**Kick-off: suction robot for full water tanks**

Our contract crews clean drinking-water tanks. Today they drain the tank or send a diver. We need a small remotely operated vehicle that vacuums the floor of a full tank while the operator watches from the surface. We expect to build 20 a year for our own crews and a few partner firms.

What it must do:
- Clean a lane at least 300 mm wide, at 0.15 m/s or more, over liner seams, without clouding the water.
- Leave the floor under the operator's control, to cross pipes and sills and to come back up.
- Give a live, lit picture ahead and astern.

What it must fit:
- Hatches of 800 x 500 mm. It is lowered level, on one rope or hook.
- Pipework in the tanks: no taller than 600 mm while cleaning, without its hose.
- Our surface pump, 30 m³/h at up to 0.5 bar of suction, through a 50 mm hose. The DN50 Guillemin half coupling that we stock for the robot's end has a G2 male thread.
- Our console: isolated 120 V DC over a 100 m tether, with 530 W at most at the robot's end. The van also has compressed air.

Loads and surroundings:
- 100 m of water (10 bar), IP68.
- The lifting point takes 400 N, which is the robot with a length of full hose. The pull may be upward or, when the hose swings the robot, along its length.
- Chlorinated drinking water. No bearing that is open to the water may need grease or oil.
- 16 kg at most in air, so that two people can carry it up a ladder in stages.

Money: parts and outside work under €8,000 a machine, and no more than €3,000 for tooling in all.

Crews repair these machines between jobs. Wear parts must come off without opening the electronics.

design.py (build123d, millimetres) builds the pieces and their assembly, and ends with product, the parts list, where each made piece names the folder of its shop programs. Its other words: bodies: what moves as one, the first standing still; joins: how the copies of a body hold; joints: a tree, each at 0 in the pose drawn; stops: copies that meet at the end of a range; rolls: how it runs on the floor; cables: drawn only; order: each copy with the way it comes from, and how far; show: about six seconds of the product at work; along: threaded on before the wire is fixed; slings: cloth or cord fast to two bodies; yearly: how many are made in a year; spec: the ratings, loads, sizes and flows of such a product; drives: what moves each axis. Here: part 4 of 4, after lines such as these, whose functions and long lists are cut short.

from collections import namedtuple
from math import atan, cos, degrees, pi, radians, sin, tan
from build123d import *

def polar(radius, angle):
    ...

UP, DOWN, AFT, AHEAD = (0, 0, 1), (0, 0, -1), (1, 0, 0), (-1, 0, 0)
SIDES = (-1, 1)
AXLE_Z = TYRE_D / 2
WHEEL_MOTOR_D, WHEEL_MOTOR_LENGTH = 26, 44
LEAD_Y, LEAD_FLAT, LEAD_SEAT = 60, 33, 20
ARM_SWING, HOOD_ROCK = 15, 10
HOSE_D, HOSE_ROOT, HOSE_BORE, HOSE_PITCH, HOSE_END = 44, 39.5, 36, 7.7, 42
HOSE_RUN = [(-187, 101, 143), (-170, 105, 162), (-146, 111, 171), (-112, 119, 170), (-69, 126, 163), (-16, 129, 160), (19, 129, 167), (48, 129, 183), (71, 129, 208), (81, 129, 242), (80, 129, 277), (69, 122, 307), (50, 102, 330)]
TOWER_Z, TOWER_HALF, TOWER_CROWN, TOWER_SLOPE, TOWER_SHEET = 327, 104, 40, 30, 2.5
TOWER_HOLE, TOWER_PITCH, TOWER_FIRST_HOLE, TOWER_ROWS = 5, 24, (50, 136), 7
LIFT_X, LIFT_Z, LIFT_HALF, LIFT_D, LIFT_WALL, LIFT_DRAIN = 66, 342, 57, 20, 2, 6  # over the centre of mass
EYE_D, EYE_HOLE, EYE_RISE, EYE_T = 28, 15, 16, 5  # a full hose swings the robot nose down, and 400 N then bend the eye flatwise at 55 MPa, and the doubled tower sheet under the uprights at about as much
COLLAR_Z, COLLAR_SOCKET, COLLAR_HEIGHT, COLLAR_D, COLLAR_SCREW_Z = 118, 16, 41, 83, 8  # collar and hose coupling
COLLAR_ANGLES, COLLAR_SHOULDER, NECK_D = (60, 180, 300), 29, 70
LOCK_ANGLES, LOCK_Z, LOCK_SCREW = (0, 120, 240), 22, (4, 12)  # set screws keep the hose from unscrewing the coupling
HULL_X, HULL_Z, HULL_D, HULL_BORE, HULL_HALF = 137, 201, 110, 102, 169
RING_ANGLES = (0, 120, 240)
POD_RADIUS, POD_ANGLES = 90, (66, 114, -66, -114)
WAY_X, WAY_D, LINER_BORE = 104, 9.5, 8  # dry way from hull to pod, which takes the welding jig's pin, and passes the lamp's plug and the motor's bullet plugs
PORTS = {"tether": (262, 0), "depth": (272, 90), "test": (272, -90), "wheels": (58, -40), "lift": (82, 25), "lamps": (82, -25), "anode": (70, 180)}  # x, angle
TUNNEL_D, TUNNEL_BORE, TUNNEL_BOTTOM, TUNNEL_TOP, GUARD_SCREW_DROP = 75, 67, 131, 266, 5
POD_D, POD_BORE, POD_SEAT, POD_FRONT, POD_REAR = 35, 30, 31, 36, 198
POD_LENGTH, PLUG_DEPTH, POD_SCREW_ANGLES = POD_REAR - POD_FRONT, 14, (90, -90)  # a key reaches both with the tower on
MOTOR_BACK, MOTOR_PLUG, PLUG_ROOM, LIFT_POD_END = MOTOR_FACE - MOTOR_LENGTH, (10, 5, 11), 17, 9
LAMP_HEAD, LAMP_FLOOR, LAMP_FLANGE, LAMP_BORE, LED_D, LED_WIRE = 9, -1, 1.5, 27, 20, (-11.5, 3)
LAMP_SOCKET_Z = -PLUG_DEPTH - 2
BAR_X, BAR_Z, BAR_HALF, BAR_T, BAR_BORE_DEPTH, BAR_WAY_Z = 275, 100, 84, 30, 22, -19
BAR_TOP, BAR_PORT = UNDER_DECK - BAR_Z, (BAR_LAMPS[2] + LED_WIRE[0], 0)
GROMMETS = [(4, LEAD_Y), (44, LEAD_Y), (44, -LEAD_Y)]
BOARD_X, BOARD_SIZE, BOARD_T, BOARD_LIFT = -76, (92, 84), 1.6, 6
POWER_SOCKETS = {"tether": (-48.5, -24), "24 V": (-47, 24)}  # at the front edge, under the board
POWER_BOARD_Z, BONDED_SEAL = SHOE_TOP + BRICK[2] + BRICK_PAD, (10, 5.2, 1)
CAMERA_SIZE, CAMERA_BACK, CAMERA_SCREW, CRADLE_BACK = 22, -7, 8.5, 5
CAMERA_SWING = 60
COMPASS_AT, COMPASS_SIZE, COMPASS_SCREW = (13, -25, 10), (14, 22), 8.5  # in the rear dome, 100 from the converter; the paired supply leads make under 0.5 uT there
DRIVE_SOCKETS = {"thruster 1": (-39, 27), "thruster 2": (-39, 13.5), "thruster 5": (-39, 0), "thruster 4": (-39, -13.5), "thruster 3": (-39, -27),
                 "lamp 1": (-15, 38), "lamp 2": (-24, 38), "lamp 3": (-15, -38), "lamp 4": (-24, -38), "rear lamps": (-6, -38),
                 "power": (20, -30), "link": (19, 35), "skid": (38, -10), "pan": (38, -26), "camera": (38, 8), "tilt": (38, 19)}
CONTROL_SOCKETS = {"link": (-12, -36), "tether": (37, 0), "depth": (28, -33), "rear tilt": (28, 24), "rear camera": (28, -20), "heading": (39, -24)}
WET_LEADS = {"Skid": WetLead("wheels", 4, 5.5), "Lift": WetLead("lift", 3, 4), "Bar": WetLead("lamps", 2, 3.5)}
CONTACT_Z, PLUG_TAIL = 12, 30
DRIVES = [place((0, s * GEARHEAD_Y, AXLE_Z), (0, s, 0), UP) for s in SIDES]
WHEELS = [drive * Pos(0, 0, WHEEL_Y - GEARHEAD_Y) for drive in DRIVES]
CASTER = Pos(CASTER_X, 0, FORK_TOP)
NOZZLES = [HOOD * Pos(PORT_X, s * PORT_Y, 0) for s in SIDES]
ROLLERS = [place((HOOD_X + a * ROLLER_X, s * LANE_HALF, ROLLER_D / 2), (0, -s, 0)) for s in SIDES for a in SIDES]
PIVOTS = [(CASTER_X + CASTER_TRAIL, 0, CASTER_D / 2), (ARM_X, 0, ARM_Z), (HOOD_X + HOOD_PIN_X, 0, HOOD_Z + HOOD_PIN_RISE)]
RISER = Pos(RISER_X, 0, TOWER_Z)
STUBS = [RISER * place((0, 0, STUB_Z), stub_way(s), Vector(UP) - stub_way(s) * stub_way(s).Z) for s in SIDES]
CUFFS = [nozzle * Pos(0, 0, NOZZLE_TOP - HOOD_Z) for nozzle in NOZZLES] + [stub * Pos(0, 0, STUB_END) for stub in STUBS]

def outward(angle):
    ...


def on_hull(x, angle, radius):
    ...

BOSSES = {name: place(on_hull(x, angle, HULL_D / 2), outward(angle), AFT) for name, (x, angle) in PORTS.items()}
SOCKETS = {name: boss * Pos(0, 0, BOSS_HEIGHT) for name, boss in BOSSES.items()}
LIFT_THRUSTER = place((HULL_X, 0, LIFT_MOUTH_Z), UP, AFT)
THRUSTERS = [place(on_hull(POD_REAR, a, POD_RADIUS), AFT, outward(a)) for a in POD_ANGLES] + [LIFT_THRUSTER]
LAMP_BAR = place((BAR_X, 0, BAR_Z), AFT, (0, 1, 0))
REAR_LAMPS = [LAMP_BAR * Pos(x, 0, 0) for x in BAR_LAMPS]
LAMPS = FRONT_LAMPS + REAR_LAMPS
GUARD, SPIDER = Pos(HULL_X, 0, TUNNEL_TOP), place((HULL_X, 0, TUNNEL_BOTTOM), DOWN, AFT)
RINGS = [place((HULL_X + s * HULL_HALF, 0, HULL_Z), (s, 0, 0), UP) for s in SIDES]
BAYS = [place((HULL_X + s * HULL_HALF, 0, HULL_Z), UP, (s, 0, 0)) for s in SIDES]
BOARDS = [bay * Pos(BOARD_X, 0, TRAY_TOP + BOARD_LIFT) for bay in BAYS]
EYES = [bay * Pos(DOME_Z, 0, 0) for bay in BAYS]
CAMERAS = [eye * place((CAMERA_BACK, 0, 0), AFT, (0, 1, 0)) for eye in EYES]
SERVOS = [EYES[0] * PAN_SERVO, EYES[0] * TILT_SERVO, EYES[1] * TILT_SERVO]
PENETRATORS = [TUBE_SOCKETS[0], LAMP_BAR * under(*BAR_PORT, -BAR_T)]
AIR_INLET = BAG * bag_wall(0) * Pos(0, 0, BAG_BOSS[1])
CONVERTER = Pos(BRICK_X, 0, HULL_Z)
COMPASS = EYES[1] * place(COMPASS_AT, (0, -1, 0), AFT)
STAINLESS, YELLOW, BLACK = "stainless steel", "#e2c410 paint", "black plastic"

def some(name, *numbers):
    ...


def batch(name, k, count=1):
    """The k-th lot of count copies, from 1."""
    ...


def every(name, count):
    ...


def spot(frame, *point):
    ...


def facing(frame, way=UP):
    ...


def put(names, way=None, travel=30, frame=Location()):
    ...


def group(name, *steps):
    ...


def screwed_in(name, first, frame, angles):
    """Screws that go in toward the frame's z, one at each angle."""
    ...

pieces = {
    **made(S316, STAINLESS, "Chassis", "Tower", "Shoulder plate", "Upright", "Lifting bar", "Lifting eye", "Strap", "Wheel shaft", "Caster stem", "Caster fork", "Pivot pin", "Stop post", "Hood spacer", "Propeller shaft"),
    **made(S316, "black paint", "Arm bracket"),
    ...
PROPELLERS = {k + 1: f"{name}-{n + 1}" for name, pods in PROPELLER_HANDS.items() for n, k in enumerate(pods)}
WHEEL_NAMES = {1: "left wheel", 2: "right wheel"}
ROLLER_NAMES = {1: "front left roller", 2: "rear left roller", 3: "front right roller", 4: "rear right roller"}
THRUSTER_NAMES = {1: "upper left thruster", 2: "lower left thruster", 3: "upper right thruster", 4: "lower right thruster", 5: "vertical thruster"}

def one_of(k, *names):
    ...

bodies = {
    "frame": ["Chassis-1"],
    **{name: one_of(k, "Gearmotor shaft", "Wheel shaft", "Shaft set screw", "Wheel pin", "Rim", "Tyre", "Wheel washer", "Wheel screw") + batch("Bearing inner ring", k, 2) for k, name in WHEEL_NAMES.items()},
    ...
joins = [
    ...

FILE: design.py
    ["Converter-1", "Power board-1", "solder"],
    ["Motor plug-1", "Thruster motor-5", "glue"],
    ["Gap pad-1", "Tray-1", "glue"],  # by its own adhesive face
    *[[copy, "Chassis-1", "snap"] for copy in every("Grommet", len(GROMMETS))],
    *[[*one_of(k, "Way liner", "Pod web"), "press"] for k in range(1, 5)],
    *[[copy, f"Tray-{k}", "press"] for k in (1, 2) for copy in batch("Standoff", k, 4)],
    *[[*one_of(k, a, b), how] for k in (1, 2) for a, b, how in (("Foot insert", "Duct pair", "press"), ("Wheel pin", "Wheel shaft", "press"), ("Shaft seal", "Bearing housing", "press"),
                                                               ("Tyre", "Rim", "glue"), ("Nozzle", "Nozzle flange", "glue"))],
    *[[copy, f"{seat}-{k}", "press"] for k in (1, 2) for ring, seat in (("Bearing inner ring", "Wheel shaft"), ("Bearing outer ring", "Bearing housing")) for copy in batch(ring, k, 2)],
    *[[*one_of(k, "Pin clip", "Pivot pin"), "snap"] for k in (1, 2, 3)],
    *[[copy, "Hull-1", "clamp"] for copy in [*every("Duct pair", 2), "Strap-1"]],
    *[[*one_of(k, a, b), how] for k in THRUSTER_NAMES for a, b, how in (("Outer magnet", "Outer rotor", "glue"), ("Inner magnet", "Propeller shaft", "glue"), ("Propeller pin", "Propeller shaft", "press"))],
    *[[copy, f"Tail cone-{k}", "press"] for k in THRUSTER_NAMES for copy in batch("Bush", k, 2)],
    *[[*one_of(k, "Lamp socket", "Lamp body"), "glue"] for k in range(1, 8)],  # potted in epoxy
    *[[*one_of(k, "Camera lens", "Camera"), "glue"] for k in (1, 2)],  # as sold
    # Thread locker on the screws that turn
    *[[*one_of(k, name, "Wheel shaft"), "glue"] for k in WHEEL_NAMES for name in ("Wheel screw", "Shaft set screw")],
    *[[*one_of(k, a, b), "glue"] for k in THRUSTER_NAMES for a, b in (("Propeller screw", "Propeller shaft"), ("Rotor set screw", "Outer rotor"))],
    *[[copy, "Caster stem-1", "glue"] for copy in ("Stem screw-1", "Fork screw-1")],
    # Each cuff is stretched over its spigot and clamped, and bonded to its hose
    *[joint for k, spigot in enumerate(every("Nozzle", 2) + every("Riser stub", 2), 1)
      for joint in ([f"Hose cuff-{k}", spigot, "press"], [*one_of(k, "Hose clamp", "Hose cuff"), "clamp"], ["Left hose-1" if k % 2 else "Right hose-1", f"Hose cuff-{k}", "glue"])],
]


def hinge(name, on, at, axis, moves=None, **more):
    return {"name": name, "type": "hinge", "on": on, "moves": moves or name, "at": tuple(at), "axis": axis, **more}


ACROSS, CAMERA_RANGE = (0, 1, 0), [-CAMERA_SWING, CAMERA_SWING]
joints = [
    *[hinge(name, "frame", WHEELS[k - 1].position, ACROSS) for k, name in WHEEL_NAMES.items()],
    hinge("caster swivel", "frame", CASTER.position, UP, "caster fork"),
    hinge("caster wheel", "caster fork", PIVOTS[0], ACROSS),
    # The floor carries the hood on its rollers; it drops to its stops only over a hollow or when the robot is lifted
    hinge("hood arm", "frame", PIVOTS[1], ACROSS, range=[-ARM_SWING, ARM_SWING], holds_by="load", lifted=True),
    hinge("hood rock", "hood arm", PIVOTS[2], ACROSS, "hood", range=[-HOOD_ROCK, HOOD_ROCK], holds_by="load", lifted=True),
    *[hinge(name, "hood", ROLLERS[k - 1].position, ACROSS) for k, name in ROLLER_NAMES.items()],
    *[hinge(name, "frame", THRUSTERS[k - 1].position, facing(THRUSTERS[k - 1])) for k, name in THRUSTER_NAMES.items()],
    hinge("camera pan", "frame", EYES[0].position, UP, "camera yoke", range=CAMERA_RANGE),
    hinge("camera tilt", "camera yoke", EYES[0].position, ACROSS, "front camera", range=CAMERA_RANGE),
    hinge("rear camera tilt", "frame", EYES[1].position, ACROSS, "rear camera", range=CAMERA_RANGE),
]

drives = [
    *[{"joint": name, "by": one_of(k, "Gearmotor", "Gearmotor shaft"), "rated": 2, "peak": 3.4, "speed": 185} for k, name in WHEEL_NAMES.items()],
    *[{"joint": name, "by": one_of(k, "Thruster motor", "Thruster motor shaft"), "rated": 0.08, "peak": 0.12, "speed": 27000} for k, name in THRUSTER_NAMES.items()],
    *[{"joint": name, "by": one_of(k + 1, "Servo", "Servo horn"), "rated": 0.07, "peak": 0.2, "speed": 400} for k, name in enumerate(("camera pan", "camera tilt", "rear camera tilt"))],
]


def route(radius, corners):
    """Stations (body, point, way, a direction across) along straight stretches with rounded corners. A corner is a point of the frame, or (body, point)."""
    on, points = zip(*[(c[0], Vector(c[1])) if len(tuple(c)) == 2 else ("frame", Vector(c)) for c in corners])
    ways = [(b - a).normalized() for a, b in zip(points, points[1:])]
    stations = [(on[0], points[0], ways[0], Plane((0, 0, 0), z_dir=ways[0]).x_dir)]
    for body, corner, before, after in zip(on[1:], points[1:], ways, ways[1:]):
        turn, axis, across = before.get_angle(after), Axis((0, 0, 0), before.cross(after)), stations[-1][3]
        start, inward = corner - before * radius * tan(radians(turn / 2)), axis.direction.cross(before) * radius
        stations += [(body, start + inward - inward.rotate(axis, a), before.rotate(axis, a), across.rotate(axis, a)) for a in ((0, turn / 2, turn) if turn > 45 else (0, turn))]
    stations += [(on[-1], points[-1], ways[-1], stations[-1][3])]
    return [station for station, following in zip(stations, stations[1:]) if (following[1] - station[1]).dot(station[2]) > 0.5] + stations[-1:]


def cable(d, finish, through):
    return {"d": d, "finish": finish, "through": [[body, [round(v, 2) for v in at], [round(v, 3) for v in way]] for body, at, way, *_ in through]}


def lead(d, finish, *corners, bend=4):
    """A sheathed cable or a single wire, bent to so many diameters."""
    return cable(d, finish, route(bend * d, corners))


def wires(colours, *corners, d=1.1, bend=4):
    """Thin wires that run side by side."""
    spread = d / 2 / sin(pi / len(colours))
    stations = route(bend * d + 2 * spread, corners)
    return [cable(d, f"{colour} plastic", [(body, at + across.rotate(Axis((0, 0, 0), way), 360 * k / len(colours)) * spread, way) for body, at, way, across in stations]) for k, colour in enumerate(colours)]


def rising(board, socket, z):
    """A lead's end in its socket, and its first corner straight above."""
    x, y = (DRIVE_SOCKETS, CONTROL_SOCKETS)[board][socket]
    foot = spot(BOARDS[board], x, y, BOARD_T)
    return [foot, (*foot[:2], z)]


def falling(*socket):
    return rising(*socket)[::-1]


def hairpin(x, y, heights):
    """The far end of a service loop: the slack that lets a tray or a thruster out until its plugs can be reached."""
    return [(x, y, z) for z in heights]


def past_tunnel(y, z):
    """The stretch through the gap beside the tunnel, from the rear bay forward."""
    return [(HULL_X + 16, y, z), (HULL_X - 16, y, z)]


def thruster_loop(k):
    start = rising(0, f"thruster {k}", THRUSTER_LOOP[0])
    return start + hairpin(LOOP_X, 0.8 * start[0][1], THRUSTER_LOOP)


def thruster_wires(k):
    angle, x = POD_ANGLES[k - 1], WAY_X + 1.2
    side, top = -1 if angle > 0 else 1, THRUSTER_LOOP[1]
    inside = [(88, side * 27, top), on_hull(x, angle, 36)] if abs(angle) < 90 else [(88, side * 14, top), (x - 3, side * 23, top - 12), on_hull(x, angle, 29)]
    return wires(PHASES, *thruster_loop(k), *inside, on_hull(x, angle, POD_RADIUS - 2), on_hull(POD_REAR + MOTOR_BACK, angle, POD_RADIUS - 2), d=1.4)


def lamp_wires(k):
    angle, x, wire = POD_ANGLES[k - 1], WAY_X - 1.7, POD_RADIUS + LED_WIRE[0]
    side, (low, top) = -1 if angle > 0 else 1, LAMP_LOOP
    if abs(angle) < 90:
        inside = [*rising(0, f"lamp {k}", low), *hairpin(LOOP_X, side * 38, LAMP_LOOP), (82, side * 38, top), on_hull(x, angle, 42) + (0, 0, 1.2)]
    else:
        inside = [*rising(0, f"lamp {k}", low - 12), (62, side * 33, low), *hairpin(LOOP_X, side * 33, LAMP_LOOP), (80, side * 33, top), (x - 12, side * 36, 200), on_hull(x, angle, 40)]
    slack = [on_hull(x, angle, POD_RADIUS - LED_WIRE[0]), on_hull(72, angle, POD_RADIUS - LED_WIRE[0]), on_hull(66, angle, wire)]  # lets the lamp out to its plug
    return wires(TWIN, *inside, *slack, on_hull(POD_FRONT - LAMP_SOCKET_Z, angle, wire))


def power_socket(name):
    """A lead's end in its socket under the power board's front edge."""
    return spot(CONVERTER, *POWER_SOCKETS[name], POWER_BOARD_Z - 3)


def tether_pair():
    """From the tether connector to the power board; it is long enough for the converter to come out. Twisted, drawn side by side"""
    x, y, z = power_socket("tether")
    return wires(TWIN, (TETHER_X - 3, 0, TETHER_Z), (TETHER_X - 3, 0, 243), (DROP_X + 16, 0, 243), (DROP_X, y, 222), (DROP_X, y, z), (x, y, z), d=2.4, bend=3)


def power_pair():
    """From the power board, through a service loop in the rear bay, to the drive board. Twisted, drawn side by side"""
    x, y, z = power_socket("24 V")
    return wires(TWIN, (x, y, z), (DROP_X, y, z), (DROP_X, y, 211), *hairpin(222, y, (211, 236)), (178, y, 236), (166, 38, 212), *past_tunnel(44, 200), (56, 44, 209), *falling(0, "power", 212), d=3, bend=3)

def wheel_wires(side):
    x = side * 1.2
    loop = [(-6, -LEAD_Y, WHEEL_LEAD_Z), (6, -LEAD_Y, WHEEL_LEAD_Z)] if side < 0 else []
    end = (6, -10) if side < 0 else (x, 10)
    return wires(TWIN, (x, LEAD_Y, AXLE_Z + LEAD_FLAT), (x, LEAD_Y, WHEEL_LEAD_Z), *loop, (*end, WHEEL_LEAD_Z), (*end, AXLE_Z + ((WHEEL_MOTOR_D / 2) ** 2 - end[0] ** 2) ** 0.5))


def rear_lamp_wires(lamp):
    """Drawn without the slack that lies in the bar's cable way"""
    way = [] if lamp is REAR_LAMPS[-1] else [spot(LAMP_BAR, *BAR_PORT, BAR_WAY_Z - 1.7), spot(lamp, LED_WIRE[0], 0, BAR_WAY_Z - 1.7)]
    return wires(TWIN, spot(LAMP_BAR, *BAR_PORT, -BAR_T), *way, spot(lamp, LED_WIRE[0], 0, LAMP_SOCKET_Z), d=0.9)


def into_port(port):
    """The last two corners of the wires behind a connector."""
    return [on_hull(*PORTS[port], 34), spot(SOCKETS[port], 0, 0, -8)]


def wet_lead(name, reach, *corners):
    """From its plug's contacts, straight on for reach past the plug's tail, and round the corners."""
    port, _, d = WET_LEADS[name]
    return lead(d, "black rubber", *[spot(SOCKETS[port], 0, 0, z) for z in (CONTACT_Z, PLUG_TAIL + reach)], *corners)


def hose_tie(side):
    """A cord round the hose and through two of the tower's holes."""
    (x, z), d = TOWER_FIRST_HOLE, 1.5
    front, back = (Vector(x + c * TOWER_PITCH, side * TOWER_HALF, z + row * TOWER_PITCH) for c, row in ((0, 3), (2, 2)))
    along, out = (back - front).normalized(), Vector(0, side, 0)
    centre, radius = front + along * TIE_REACH + out * (HOSE_RUN[7][1] - TOWER_HALF), (HOSE_D + d) / 2 + 0.5
    bow = [("frame", centre + along * a * radius + out * b * radius, out * a - along * b) for a, b in (polar(1, angle) for angle in range(50, 201, 30))]
    inside = route(3 * d, [front + out * 4, front - out * 6, back - out * 6, back + out * 7, bow[0][1] - bow[0][2] * 12])
    return cable(d, BLACK, inside + bow + inside[:1])


TWIN, PHASES, QUAD = ("red", "black"), ("blue", "green", "white"), ("red", "black", "green", "white")
SERVO_WIRES, CAMERA_WIRES = ("brown", "red", "orange"), ("black", "red", "yellow")
TETHER_X, TETHER_Z = PORTS["tether"][0], spot(SOCKETS["tether"], 0, 0, -8)[2]
DROP_X, WHEEL_LEAD_Z = HULL_X + TUNNEL_D / 2 - 1, AXLE_Z + 21
LOOP_X, THRUSTER_LOOP, LAMP_LOOP = 24, (207, 222), (217, 228.5)
TIE_REACH, BAR_LEAD_Z, LIFT_LEAD_Z = 16, 104, 70

# Rails
#   120 V DC, 5.6 A at most: from the surface console, isolated, behind its 8 A fuse, 30 mA RCD, insulation monitor and latching stop button, which cuts every drive.
#     The tether has 1.5 mm2 a pole, and is 50 to 200 m long. The peak of 530 W takes 4.6 A at 115 V through 50 m, 4.9 A at 109 V through 100 m, and 5.6 A at 94 V through 200 m.
#     Tether connector (its shell bonds the hull to the tether's screen) > red and black 1.5 mm2 wires > XT30 plug > power board: 8 A fuse, 47 uF with its bleeder > converter.
#   24 V, 20.8 A (14.3 A with everything at its rating, 20.3 A with everything at its peak): converter > power board > XT60 plug > red and black 2.5 mm2 wires > drive board, whose SMCJ24A takes what braking motors give back.
#     There a 3 A fuse feeds the lamps, and a 1 A fuse the ten-core link to the control board.
#   5 V, 3 A: TPS5430 on the control board, for servos and cameras.   3.3 V, 0.8 A: AMS1117 on the control board, for its logic and the sensors; an L78L33 on the drive board for its PWM chip and I2C switch.
#   Air, 2 bar over the depth: surface compressor > ballast box with its fill, hold and vent valves > 6 mm line along the tether > air fitting > bag. Like the console, they are left out up to the fitting.
# Motors and lamps; there are no brakes or encoders
#   Thrusters 1 to 4: a DRV10983 each (sensorless, 2 A, 3 A peak) > three 0.5 mm2 wires through the pod's web > the motor's bullet plugs.
#   Thruster 5: a DRV10983 > three wires > lift connector and plug > three-core wet lead through the deck > lift pod's gland > motor plug.
#   Wheel motors: a DRV8871 each (0.7 A, limited to 1.2 A) > four wires > skid connector and plug > four-core wet lead through the deck > drive tube's penetrator > two wires each.
#   Lamps: one MOSFET dims all seven (2.3 A). Front: red and black wires through each pod's web > lamp socket. Rear: two wires > bar connector and plug > two-core wet lead through the deck > lamp bar's penetrator > lamp sockets.
#   Servos: three timer outputs of the STM32 > three wires each; the front two by way of the link and the drive board.
# Signals
#   Console: RS-485 pair and video pair > tether connector > four wires > XH plug, which fits no other socket in the rear bay > control board, where an SM712 clamps the pair and an ESD diode the video.
#     The controller's watchdog disables the drive board's outputs 0.5 s after the console falls silent.
#   Drive board: I2C and enable > link > PCA9685, which sets speed and direction of all seven motors.
#     A TCA9548A gives each DRV10983 an I2C branch of its own: the controller writes its motor constants and PWM mode, and reads back its speed and stall flags.
#   Cameras: 5 V, ground and video > three wires each > video switch, the front one by way of the link.   Depth and temperature sensor, and heading sensor: 3.3 V and I2C > four wires each.   Humidity sensor: on the control board.
cables = [
    *tether_pair(),
    *wires(QUAD, (TETHER_X + 2, 0, TETHER_Z), (TETHER_X + 2, 0, 237), (TETHER_X - 26, 0, 223), *falling(1, "tether", 209)),
    *power_pair(),
    lead(4.5, "black rubber", *rising(1, "link", 212), (251, -36, 212), (251, -13, 236), (184, -13, 236), (168, -40, 212), *past_tunnel(-44, 203), (54, -43.5, 210), *falling(0, "link", 213), bend=3.6),
    *[wire for k in range(1, 5) for wire in thruster_wires(k) + lamp_wires(k)],
    *wires(PHASES, *thruster_loop(5), (46, 0, THRUSTER_LOOP[1]), *into_port("lift"), d=1.4),
    wet_lead("Lift", 18, (*GROMMETS[2], 294), (*GROMMETS[2], LIFT_LEAD_Z), (HULL_X, 0, LIFT_LEAD_Z), spot(LIFT_THRUSTER, 0, 0, MOTOR_BACK - MOTOR_PLUG[2])),
    *wires(QUAD, *rising(0, "skid", 238), (72, 3, 238), (72, 19, 227), *into_port("wheels")),
    wet_lead("Skid", 26, (0, LEAD_Y, 290), spot(PENETRATORS[0], 0, 0, 0)),
    *wires(TWIN, *rising(0, "rear lamps", 203), (44, 27, 217), *hairpin(LOOP_X, 27, (217, 233)), (44, 15, 243), (68, 12, 243), on_hull(*PORTS["lamps"], 43), into_port("lamps")[1]),
    wet_lead("Bar", 18, (*GROMMETS[1], 294), (*GROMMETS[1], BAR_LEAD_Z), (BAR_X - BAR_T - 40, BAR_PORT[0], BAR_Z), spot(PENETRATORS[1], 0, 0, 0)),
    *[wire for lamp in REAR_LAMPS for wire in rear_lamp_wires(lamp)],
    *[wire for side in SIDES for wire in wheel_wires(side)],
    *wires(QUAD, spot(SOCKETS["depth"], 0, 0, -8), on_hull(PORTS["depth"][0], 90, 40), (274, -33, 226), *falling(1, "depth", 226)),
    *wires(QUAD, *rising(1, "heading", 213), (300, -30, 211), spot(COMPASS, -COMPASS_SIZE[0] / 2 + 1, 0, BOARD_T + 1.4)),
    *wires(SERVO_WIRES, *rising(0, "tilt", 224), (-8, -12, 222), ("camera yoke", spot(EYES[0], -16, 32, 8)), ("camera yoke", spot(EYES[0], -4.5, 32, 8))),
    *wires(SERVO_WIRES, *rising(0, "pan", 212), (-8, 26, 212), (-30, 24, 198), (-35, 15, 165), spot(EYES[0], -12, -4.5, -37.5)),
    *wires(CAMERA_WIRES, *rising(0, "camera", 234), (-10, 0, 232), (-14, 0, 218), ("front camera", spot(EYES[0], -23, 0, 0)), ("front camera", spot(EYES[0], CAMERA_BACK, 0, 0))),
    *wires(SERVO_WIRES, *rising(1, "rear tilt", 215), (286, 26, 215), spot(EYES[1], -16, 32, 8), spot(EYES[1], -4.5, 32, 8)),
    *wires(CAMERA_WIRES, *rising(1, "rear camera", 228), (286, -6, 228), ("rear camera", spot(EYES[1], -23, 0, 0)), ("rear camera", spot(EYES[1], CAMERA_BACK, 0, 0))),
    # Cords that tie the hoses to the tower
    *map(hose_tie, SIDES),
]

LEFT, RIGHT = (0, -1, 0), (0, 1, 0)


def drive_steps(k):
    at = DRIVES[k - 1]
    inner, outer = ([f"Bearing {ring} ring-{n}" for ring in ("inner", "outer")] for n in (2 * k - 1, 2 * k))
    return [
        group(f"axle {k}", put(f"Wheel shaft-{k}"), put(inner, DOWN, 15, at), put(outer, UP, 40, at)),
        group(f"gearmotor {k}", put(one_of(k, "Gearmotor", "Gearmotor shaft")), put(f"Motor plate-{k}", UP, 25, at), put(batch("Gearhead screw", k, 4), UP, 12, at),
              put(f"@axle {k}", UP, 20, at), put(f"Shaft set screw-{k}", AFT, 10, at)),
        group(f"drive {k}", put(f"Bearing housing-{k}"), put(f"Housing O-ring-{k}", DOWN, 15, at), put(f"@gearmotor {k}", DOWN, 55, at), put(batch("Plate screw", k, 4), DOWN, 14, at),
              put(f"Shaft seal-{k}", UP, 30, at), put(f"Wheel pin-{k}", AFT, 20, at)),
        group(f"wheel {k}", put(f"Rim-{k}"), put(f"Tyre-{k}", UP, 35, at)),
        put(f"@drive {k}", UP, 105, at), put(batch("Housing screw", k, 4), UP, 20, at),
        put(f"@wheel {k}", UP, 35, at), put(f"Wheel washer-{k}", UP, 10, at), put(f"Wheel screw-{k}", UP, 15, at),
    ]


def thruster_steps(k):
    at = THRUSTERS[k - 1]
    return [
        group(f"outer rotor {k}", put(f"Outer rotor-{k}"), put(f"Outer magnet-{k}", UP, 15, at)),
        group(f"tail {k}", put(f"Tail cone-{k}"), put(f"Bush-{2 * k - 1}", DOWN, 20, at), put(f"Bush-{2 * k}", UP, 10, at), put(f"Propeller shaft-{k}", DOWN, 65, at), put(f"Inner magnet-{k}", DOWN, 15, at),
              put(f"Thrust washer-{k}", UP, 15, at), put(f"Propeller pin-{k}", AFT, 12, at), put(PROPELLERS[k], UP, 15, at), put(f"Propeller screw-{k}", UP, 12, at)),
        group(f"can {k}", put(f"Coupling can-{k}"), put(f"Pod O-ring-{k}", DOWN, 30, at)),
        group(f"thruster {k}", put(f"Motor carrier-{k}"), put(one_of(k, "Thruster motor", "Thruster motor shaft"), DOWN, 15, at), put(batch("Motor screw", k, 2), UP, 40, at),
              put(f"@outer rotor {k}", UP, 35, at), put(f"Rotor set screw-{k}", AFT, 15, at), put(f"@can {k}", UP, 25, at), put(f"Carrier set screw-{k}", AFT, 8, at),
              put(f"@tail {k}", UP, 40, at), *[put("Motor plug-1", DOWN, 8)] * (at is LIFT_THRUSTER)),
    ]


def pod_steps(k):
    at = THRUSTERS[k - 1]
    return [put(f"@thruster {k}", UP, 140, at), *screwed_in("Pod screw", 2 * k - 1, at, POD_SCREW_ANGLES)]


def lamp_steps(k):
    at = LAMPS[k - 1]
    return [group(f"lens {k}", put(f"Lamp lens-{k}"), put(f"Lens O-ring-{k}", DOWN, 6, at)),
            group(f"lamp {k}", put(f"Lamp body-{k}"), put(f"Pod O-ring-{k + 5}", DOWN, 8, at), put(f"Lamp socket-{k}", DOWN, 16, at), put(f"LED module-{k}", UP, 14, at), put(batch("LED screw", k, 2), UP, 18, at),
                  put(f"@lens {k}", UP, 8, at), put(f"Lamp bezel-{k}", UP, 16, at))]


def servo_steps(k, carried):
    at = SERVOS[k - 1]
    return [put(one_of(k, "Servo", "Servo horn"), UP, 14, at), put(batch("Servo screw", k, 2), UP, 10, at), put(carried, UP, 4, at), put(f"Horn screw-{k}", UP, 9, at)]


def camera_steps(k):
    at = CAMERAS[k - 1]
    return [put(one_of(k, "Camera", "Camera lens"), UP, 25, at), put(batch("Camera screw", k, 2), UP, 22, at)]


def bay_group(k, *stack):
    at, ring = BAYS[k - 1], RINGS[k - 1]
    return group(f"bay {k}", put(f"Tray-{k}"), put(batch("Standoff", k, 4), DOWN, 10), put(f"@camera {k}", AFT, 10, at), put(batch("Mount screw", k, 2), AHEAD, 12, at),
                 put(f"End ring-{k}", AFT, 60, at), put(batch("Tray screw", k, 2), AHEAD, 12, at), *[put(copy, UP, 10) for copy in stack], put(batch("Board screw", k, 4), UP, 10),
                 put(f"Hull O-ring-{k}", UP, 50, ring), put(f"Dome O-ring-{k}", UP, 30, ring), put(f"Dome-{k}", UP, 30, ring), put(f"Dome nut-{k}", UP, 65, ring))


def pin_steps(k):
    return [put(f"Pivot pin-{k}", LEFT, 42), put(f"Pin clip-{k}", UP, 12)]


order = [
    put("Chassis-1"), put(every("Grommet", len(GROMMETS)), UP, 8), put("Saddle-1", UP), put(every("Saddle screw", 2), DOWN, 15),
    group("arm bracket", put("Arm bracket-1"), put(every("Bracket nut", 2), DOWN, 6), put(every("Stop post", 2), AHEAD, 40), put(batch("Stop screw", 1, 2), LEFT, 10), put(batch("Stop screw", 2, 2), RIGHT, 10),
          put("Hood arm-1", AHEAD, 45), *pin_steps(2)),
    put("@arm bracket", DOWN, 20), put(every("Bracket screw", 2), UP, 12),
    group("caster", put("Caster stem-1"), put("Caster fork-1", DOWN, 10), put("Stem washer-2", DOWN, 10), put("Fork screw-1", DOWN, 14), put("Caster wheel-1", DOWN, 60), *pin_steps(1),
          put("Caster block-1", UP, 30), put("Stem washer-1", UP, 12), put("Stem screw-1", UP, 20)),
    put("@caster", DOWN, 80), put(every("Block screw", 3), UP, 15),
    group("drive tube", put("Drive tube-1"), put("Penetrator-1", UP, 12), put(["Test plug-4", "Anode-2"], AFT, 12)),
    put("@drive tube", DOWN, 90), *drive_steps(1), *drive_steps(2),

    *[step for k in THRUSTER_NAMES for step in thruster_steps(k)], *[step for k in range(1, 8) for step in lamp_steps(k)],
    group("lamp bar", put("Lamp bar-1"), put("Penetrator-2", AHEAD, 12), *[put(f"@lamp {k}", AFT, 20) for k in (5, 6, 7)], put(some("Lamp screw", 9, 10, 11), DOWN, 10), put("Test plug-2", LEFT, 12), put("Test plug-3", RIGHT, 12)),
    put("@lamp bar", AFT, 70), put(every("Bar screw", 2), UP, 15),
    group("lift thruster", put("Lift pod-1"), put("Lift gland-1", DOWN, 12), *pod_steps(5), put("Lift spider-1", DOWN, 110), put(every("Spider screw", 2), DOWN, 12)),
    group("yoke", put("Pan yoke-1"), *servo_steps(2, "Camera cradle-1")),
    group("camera 1", put("Pan mount-1"), *servo_steps(1, "@yoke"), *camera_steps(1)),
    group("camera 2", put("Rear mount-1"), *servo_steps(3, "Camera cradle-2"), *camera_steps(2), put("Heading sensor-1", LEFT, 8), put(every("Sensor screw", 2), LEFT, 10)),
    group("brick", put("Converter-1"), put("Power board-1", UP, 8)),
    group("converter", put("Heat shoe-1"), put("@brick", UP, 15), put(every("Converter screw", 4), UP, 24)),
    bay_group(1, "Gap pad-1", "Drive board-1"), bay_group(2, "Control board-1"),
    *[group(f"ducts {k}", put(f"Duct pair-{k}"), put(f"Foot insert-{k}", DOWN, 8)) for k in (1, 2)],
    group("hull", put("Hull-1"), put("Tunnel-1", UP, 130), *[put(f"Port boss-{k + 1}", UP, 10, boss) for k, boss in enumerate(BOSSES.values())], put("Handle lug-1", UP, 10), put("Handle lug-2", UP, 10),
          *[put(name, outward(a), 20) for k, a in enumerate(POD_ANGLES, 1) for name in one_of(k, "Pod web", "Pod")]),
    group("vehicle", put("@hull"), *[{"put": [f"Way liner-{k}"], "path": [tuple(outward(a) * -26), (-150, 0, 0)]} for k, a in enumerate(POD_ANGLES, 1)],
          put("@ducts 1", LEFT, 120), put("@ducts 2", RIGHT, 120),
          *[put(copy, UP, 12, SOCKETS[port]) for port, copy in (("tether", "Tether connector-1"), ("depth", "Depth sensor-1"), ("anode", "Anode-1"))],
          *[put(f"{name} connector-1", UP, 12, SOCKETS[wet.port]) for name, wet in WET_LEADS.items()],
          *[step for k in range(1, 5) for step in (*pod_steps(k), put(f"@lamp {k}", AHEAD, 20), *screwed_in("Lamp screw", 2 * k - 1, LAMPS[k - 1], POD_SCREW_ANGLES))],
          put("@lift thruster", DOWN, 145), *screwed_in("Tunnel screw", 3, SPIDER, (90, 270)), put("Thruster guard-1", UP, 15), *screwed_in("Tunnel screw", 1, GUARD, (90, 270)),
          put("@converter", AFT, 125), put(every("Bonded seal", 2), DOWN, 8), put(every("Draw screw", 2), DOWN, 15),
          *[step for k in (1, 2) for step in (put(f"@bay {k}", UP, 130, RINGS[k - 1]), *screwed_in("Ring screw", 3 * k - 2, RINGS[k - 1], RING_ANGLES))], put("Test plug-1", UP, 12, SOCKETS["test"]),
          put("Handle-1", UP, 40), put("Handle screw-1", LEFT), put("Handle nut-1", RIGHT, 12),
          put("Ear nut-1", LEFT, 28), put("Ear nut-2", RIGHT, 28), put("Ear screw-1", LEFT, 65), put("Ear screw-2", RIGHT, 65)),
    put("@vehicle", UP, 70), put(every("Foot screw", 2), DOWN, 12), put("Strap-1", UP, 100), put(every("Strap screw", 2), UP, 15),
    *[put(f"{name} plug-1", UP, 10, SOCKETS[wet.port]) for name, wet in WET_LEADS.items()],

    group("riser", put("Riser-1"), put("Riser floor-1", DOWN, 10), *[put(f"Riser stub-{k + 1}", UP, 25, stub) for k, stub in enumerate(STUBS)]),
    group("lifting bar", put("Lifting bar-1"), put("Lifting eye-1", UP, 10), put("Upright-1", LEFT, 10), put("Upright-2", RIGHT, 10)),
    group("ballast", put("Ballast bag-1"), put("Air fitting-1", UP, 8, AIR_INLET)),
    group("tower", put("Tower-1"), put(every("Shoulder plate", 2), DOWN, 10), put("@lifting bar", UP, 20), put(every("Tower nut", 4), UP, 6), put("@riser", UP, 20), put(every("Riser screw", 4), DOWN, 12),
          put("Riser collar-1", UP, 20), *screwed_in("Collar screw", 1, RISER, COLLAR_ANGLES), put("Bag cage-1", UP, 20), put("@ballast", UP, 28), put("Hose coupling-1", UP, 40), *screwed_in("Coupling set screw", 1, RISER, LOCK_ANGLES)),
    {"put": ["@tower"], "path": [[0, 0, 5], [-220, 0, 0]]}, put(every("Tower screw", 4), DOWN, 12),

    *[group(f"hood end {k}", put(f"Hood end-{k}"), put(f"Runner-{k}", DOWN, 25), put(batch("Runner screw", k, 2), way, 12), put(batch("Hood spacer", k, 2), UP, 20), put(batch("Spacer screw", k, 2), DOWN, 32),
            put(batch("Roller", k, 2), UP, 8, ROLLERS[2 * k - 1]), put(batch("Roller screw", k, 2), UP, 25, ROLLERS[2 * k - 1]))
      for k, way in ((1, LEFT), (2, RIGHT))],
    group("hood", put("Hood-1"), put(every("Hood lug", 2), UP, 8), put(every("Nozzle nut", 8), DOWN, 6), put("@hood end 1", DOWN, 35), put("@hood end 2", DOWN, 35), put(every("Spacer nut", 4), UP, 12),
          put("Vane-1", DOWN, 40), put(every("Vane screw", 8), UP, 15), put("Brush-1", DOWN, 20),
          put("Skirt-1", DOWN, 20), put("Skirt strip-1", DOWN, 30), put(every("Skirt screw", 5), AFT, 12),
          put(every("Nozzle gasket", 2), UP, 10), put(every("Nozzle flange", 2), UP, 25), put(every("Nozzle screw", 8), UP, 15), put(every("Nozzle", 2), UP, 10)),
    put("@hood", DOWN, 100), *pin_steps(3),
    *[step for k, cuff in enumerate(CUFFS, 1) for step in (put(f"Hose cuff-{k}", UP, 25, cuff), put(f"Hose clamp-{k}", UP, 32, cuff))],
    {"put": ["Left hose-1", "Right hose-1"], "in_place": "threaded"},  # the hoses come with their cuffs on, and are bent into place
]

product = {
    "name": "AspiROV tank cleaning robot",
    "yearly": 20,
    "pieces": pieces,
    "bodies": bodies,
    "joins": joins,
    "joints": joints,
    "stops": [{"joint": "hood arm", "at": ARM_SWING, "between": ["Hood arm-1", "Stop post-1"]}, {"joint": "hood arm", "at": -ARM_SWING, "between": ["Hood arm-1", "Stop post-2"]},
              *[{"joint": "hood rock", "at": s * HOOD_ROCK, "between": ["Hood-1", "Hood arm-1"]} for s in SIDES]],
    "slings": [[name, "frame", "hood"] for name in ("Left hose-1", "Right hose-1")],  # hoses, which bend as the hood moves and carry none of its weight
    "drives": drives,
    "rolls": {"along": AHEAD, "wheels": [["left wheel", "Tyre-1"], ["right wheel", "Tyre-2"], ["caster wheel", "Caster wheel-1"], *[[name, f"Roller-{k}"] for k, name in ROLLER_NAMES.items()]]},
    "cables": cables,
    "order": order,
    "show": [
        {"light": True, "move": {"camera tilt": -35, "camera pan": 30}, "seconds": 1},
        {"move": {"roll": 300, "camera pan": -30, "rear camera tilt": 40}, "seconds": 1.5},
        {"move": {"roll": 400, "hood arm": 6, "hood rock": -4, "camera pan": 0}, "seconds": 0.8},
        {"move": {"roll": 500, "hood arm": 0, "hood rock": 0}, "seconds": 0.8},
        {"move": {"roll": 400, "caster swivel": 180}, "seconds": 0.8},
        {"move": {**{name: 1440 for name in THRUSTER_NAMES.values()}, "camera tilt": 30, "rear camera tilt": -30}, "seconds": 1.3, "steady": True},
    ],
    "spec": {
        "size": [660, 430, 530], "grams": 12000, "volts": 120, "watts": 530, "ip": 68,
        "mates": [["Riser collar-1", "G2"]],
        # Robot and a length of full hose on the eye, level and swung nose down; 100 m of water
        "loads": [*[{"on": "Lifting eye-1", "newtons": 400, "way": way, "at": (LIFT_X, 0, LIFT_Z + LIFT_D / 2 + EYE_RISE)} for way in (UP, AFT)], {"in": "Hull-1", "bar": 10}],
        "flows": [*[{"of": "water", "bar": 0.5, "in": spot(nozzle, 0, 0, 2), "out": spot(RISER, 0, 0, COLLAR_Z + COLLAR_HEIGHT + 20), "bore": 32} for nozzle in NOZZLES],
                  {"of": "air", "bar": 2, "in": spot(AIR_INLET, 0, 0, 13), "out": spot(AIR_INLET, 0, 0, -15), "bore": 2}],
    },
}
